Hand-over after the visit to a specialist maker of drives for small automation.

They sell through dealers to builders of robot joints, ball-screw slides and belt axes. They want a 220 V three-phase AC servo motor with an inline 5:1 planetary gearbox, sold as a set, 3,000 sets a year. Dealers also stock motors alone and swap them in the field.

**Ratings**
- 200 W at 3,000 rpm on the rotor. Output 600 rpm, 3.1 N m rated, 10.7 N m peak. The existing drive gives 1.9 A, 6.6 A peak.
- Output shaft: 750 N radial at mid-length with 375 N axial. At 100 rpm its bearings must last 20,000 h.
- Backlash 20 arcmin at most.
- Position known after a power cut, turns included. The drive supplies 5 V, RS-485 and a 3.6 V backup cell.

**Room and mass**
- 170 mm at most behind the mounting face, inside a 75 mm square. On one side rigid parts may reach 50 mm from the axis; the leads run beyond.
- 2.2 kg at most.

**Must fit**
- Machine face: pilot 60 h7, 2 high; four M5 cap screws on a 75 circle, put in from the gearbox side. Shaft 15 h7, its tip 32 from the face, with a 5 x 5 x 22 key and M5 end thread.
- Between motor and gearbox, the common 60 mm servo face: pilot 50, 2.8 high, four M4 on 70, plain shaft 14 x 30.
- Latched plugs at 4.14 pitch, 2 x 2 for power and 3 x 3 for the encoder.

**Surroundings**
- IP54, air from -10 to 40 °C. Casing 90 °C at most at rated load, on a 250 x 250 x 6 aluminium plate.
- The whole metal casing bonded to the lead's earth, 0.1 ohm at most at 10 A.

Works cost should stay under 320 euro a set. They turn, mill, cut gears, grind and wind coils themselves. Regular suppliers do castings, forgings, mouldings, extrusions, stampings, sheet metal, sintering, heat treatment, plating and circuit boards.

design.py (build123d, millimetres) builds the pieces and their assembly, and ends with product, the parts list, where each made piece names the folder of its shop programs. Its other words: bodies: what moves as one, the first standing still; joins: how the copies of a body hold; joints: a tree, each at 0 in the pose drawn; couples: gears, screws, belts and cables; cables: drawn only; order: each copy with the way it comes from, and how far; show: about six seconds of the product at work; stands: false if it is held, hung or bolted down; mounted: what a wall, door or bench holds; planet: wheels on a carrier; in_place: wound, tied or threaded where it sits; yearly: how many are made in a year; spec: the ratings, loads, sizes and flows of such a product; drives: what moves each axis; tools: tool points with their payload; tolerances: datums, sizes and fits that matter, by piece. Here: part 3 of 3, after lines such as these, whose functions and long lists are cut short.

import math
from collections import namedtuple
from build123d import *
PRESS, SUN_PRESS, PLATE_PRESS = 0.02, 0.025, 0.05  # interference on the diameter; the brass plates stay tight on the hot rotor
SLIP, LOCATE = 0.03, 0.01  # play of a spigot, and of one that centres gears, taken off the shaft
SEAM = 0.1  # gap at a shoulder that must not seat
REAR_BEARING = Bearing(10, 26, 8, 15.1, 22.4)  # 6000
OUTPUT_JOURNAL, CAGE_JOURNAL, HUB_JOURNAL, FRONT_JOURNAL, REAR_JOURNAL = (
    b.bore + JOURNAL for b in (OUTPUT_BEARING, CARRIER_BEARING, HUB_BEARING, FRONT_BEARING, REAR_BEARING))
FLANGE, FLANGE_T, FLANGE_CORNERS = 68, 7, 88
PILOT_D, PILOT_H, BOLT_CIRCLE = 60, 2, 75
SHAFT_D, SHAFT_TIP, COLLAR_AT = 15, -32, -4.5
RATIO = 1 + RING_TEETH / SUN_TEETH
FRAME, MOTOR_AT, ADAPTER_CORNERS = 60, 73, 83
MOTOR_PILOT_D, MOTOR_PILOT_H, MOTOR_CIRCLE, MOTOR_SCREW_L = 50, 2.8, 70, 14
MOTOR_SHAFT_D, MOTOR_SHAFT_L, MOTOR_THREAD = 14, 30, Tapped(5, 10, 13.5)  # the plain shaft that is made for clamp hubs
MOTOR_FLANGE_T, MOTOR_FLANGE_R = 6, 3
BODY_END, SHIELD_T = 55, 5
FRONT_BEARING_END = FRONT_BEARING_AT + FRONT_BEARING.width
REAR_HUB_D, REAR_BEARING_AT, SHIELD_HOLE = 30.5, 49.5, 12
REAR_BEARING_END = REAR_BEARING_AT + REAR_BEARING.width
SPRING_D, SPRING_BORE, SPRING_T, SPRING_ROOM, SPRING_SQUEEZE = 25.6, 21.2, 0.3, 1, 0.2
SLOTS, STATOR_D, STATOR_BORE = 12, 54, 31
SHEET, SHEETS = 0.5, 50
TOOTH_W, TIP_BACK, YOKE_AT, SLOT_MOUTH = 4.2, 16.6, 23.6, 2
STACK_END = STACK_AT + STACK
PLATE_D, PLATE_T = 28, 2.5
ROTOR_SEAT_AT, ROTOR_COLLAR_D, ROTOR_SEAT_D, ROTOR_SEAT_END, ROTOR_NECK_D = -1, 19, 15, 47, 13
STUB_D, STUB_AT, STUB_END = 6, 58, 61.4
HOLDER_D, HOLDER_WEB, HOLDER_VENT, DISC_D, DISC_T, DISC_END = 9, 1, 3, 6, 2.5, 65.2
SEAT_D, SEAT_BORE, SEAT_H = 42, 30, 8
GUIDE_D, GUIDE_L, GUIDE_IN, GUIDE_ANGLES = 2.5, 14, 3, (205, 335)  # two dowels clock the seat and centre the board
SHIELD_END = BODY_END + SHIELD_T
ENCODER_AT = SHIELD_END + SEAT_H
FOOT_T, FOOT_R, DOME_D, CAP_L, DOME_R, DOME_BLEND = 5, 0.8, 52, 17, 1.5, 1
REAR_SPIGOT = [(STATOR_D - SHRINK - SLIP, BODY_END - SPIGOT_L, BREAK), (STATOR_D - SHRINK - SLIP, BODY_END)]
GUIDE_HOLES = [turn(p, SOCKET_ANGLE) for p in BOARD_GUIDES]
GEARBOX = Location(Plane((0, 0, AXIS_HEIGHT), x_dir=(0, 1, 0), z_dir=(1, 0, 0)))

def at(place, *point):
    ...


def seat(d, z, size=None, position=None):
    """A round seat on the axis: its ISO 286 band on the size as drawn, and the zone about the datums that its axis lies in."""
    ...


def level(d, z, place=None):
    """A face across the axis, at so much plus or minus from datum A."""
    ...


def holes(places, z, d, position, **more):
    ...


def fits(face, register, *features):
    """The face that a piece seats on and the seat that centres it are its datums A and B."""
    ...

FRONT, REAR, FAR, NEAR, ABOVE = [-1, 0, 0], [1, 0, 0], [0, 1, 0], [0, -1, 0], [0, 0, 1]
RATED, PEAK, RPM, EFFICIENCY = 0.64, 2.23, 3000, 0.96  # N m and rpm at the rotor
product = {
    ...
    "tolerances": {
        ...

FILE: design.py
        "Rear shield": fits(level(FRAME - 3, BODY_END), seat(REAR_SPIGOT[0][0], BODY_END - 1, "js7"), seat(REAR_BEARING.outside, BODY_END, "H7", 0.03),
                            level(SPRING_BORE, REAR_BEARING_END + SPRING_ROOM, 0.05), level(SEAT_BORE, SHIELD_END, 0.05),
                            *holes(GUIDE_HOLES, SHIELD_END - 1, GUIDE_D - PRESS, 0.04, size="H7")),
        "Rotor shaft": fits(level(ROTOR_COLLAR_D - 2, FRONT_BEARING_END), seat(FRONT_JOURNAL, MOTOR_FLANGE_T, "h5"),
                            seat(REAR_JOURNAL, BODY_END, "h5", 0.01), seat(MOTOR_SHAFT_D, ROTOR_SEAT_AT - 2, "h6", 0.01),
                            seat(ROTOR_SEAT_D, STACK_END, "h6", 0.01), seat(STUB_D - SLIP, STUB_AT + 1, "js6", 0.01),
                            level(ROTOR_NECK_D - 1, REAR_BEARING_AT, 0.05), level(STUB_D + 2, STUB_AT, 0.05)),
        "Balance plate": fits(level(PLATE_D - 4, 0), seat(ROTOR_SEAT_D - PLATE_PRESS, PLATE_T / 2, "H7")),
        "Magnet holder": fits(level(STUB_D + 1.5, STUB_AT), seat(STUB_D, STUB_AT + 1, "H7"), level(DISC_D - 1, DISC_END - DISC_T, 0.05)),
        "Encoder seat": fits(level(SEAT_BORE + 2, SHIELD_END), seat(SEAT_D - SEAM, SHIELD_END + 2, "h9"), level(SEAT_BORE + 2, ENCODER_AT, 0.1)),
        "Stator lamination": fits(level(2 * TIP_BACK, 0), seat(STATOR_D, SHEET / 2, "js8")),
    },
    "stands": False,
    "mounted": ["Output flange-1"],
    "spec": {
        "grams": 1900,  # estimated: gearbox 1050, 200 W motor 850
        "size": [MOTOR_AT + SHIELD_END + CAP_L - SHAFT_TIP, None, FLANGE],
        "volts": 220, "watts": 200,  # from the drive, never from the mains; the watts are the rotor's output
        "ip": 54, "rpm": RPM, "celsius": [-10, 90],  # the motor's casing at its hottest, in air of 40 C at most
        "mates": [["Output flange-1", f"PCD {BOLT_CIRCLE}"], ["Front shield-1", f"PCD {MOTOR_CIRCLE}"], ["Carrier shaft-1", "M5"]],
        "loads": [{"on": "Carrier shaft-1", "newtons": 750, "way": [0, 0, -1], "at": at(GEARBOX, 0, 0, (SHAFT_TIP + COLLAR_AT) / 2)},
                  {"on": "Carrier shaft-1", "newtons": 375, "way": REAR, "at": at(GEARBOX, 0, 0, SHAFT_TIP)},
                  {"joint": "output", "newton_metres": round(PEAK * RATIO * EFFICIENCY, 1)}],
    },
}
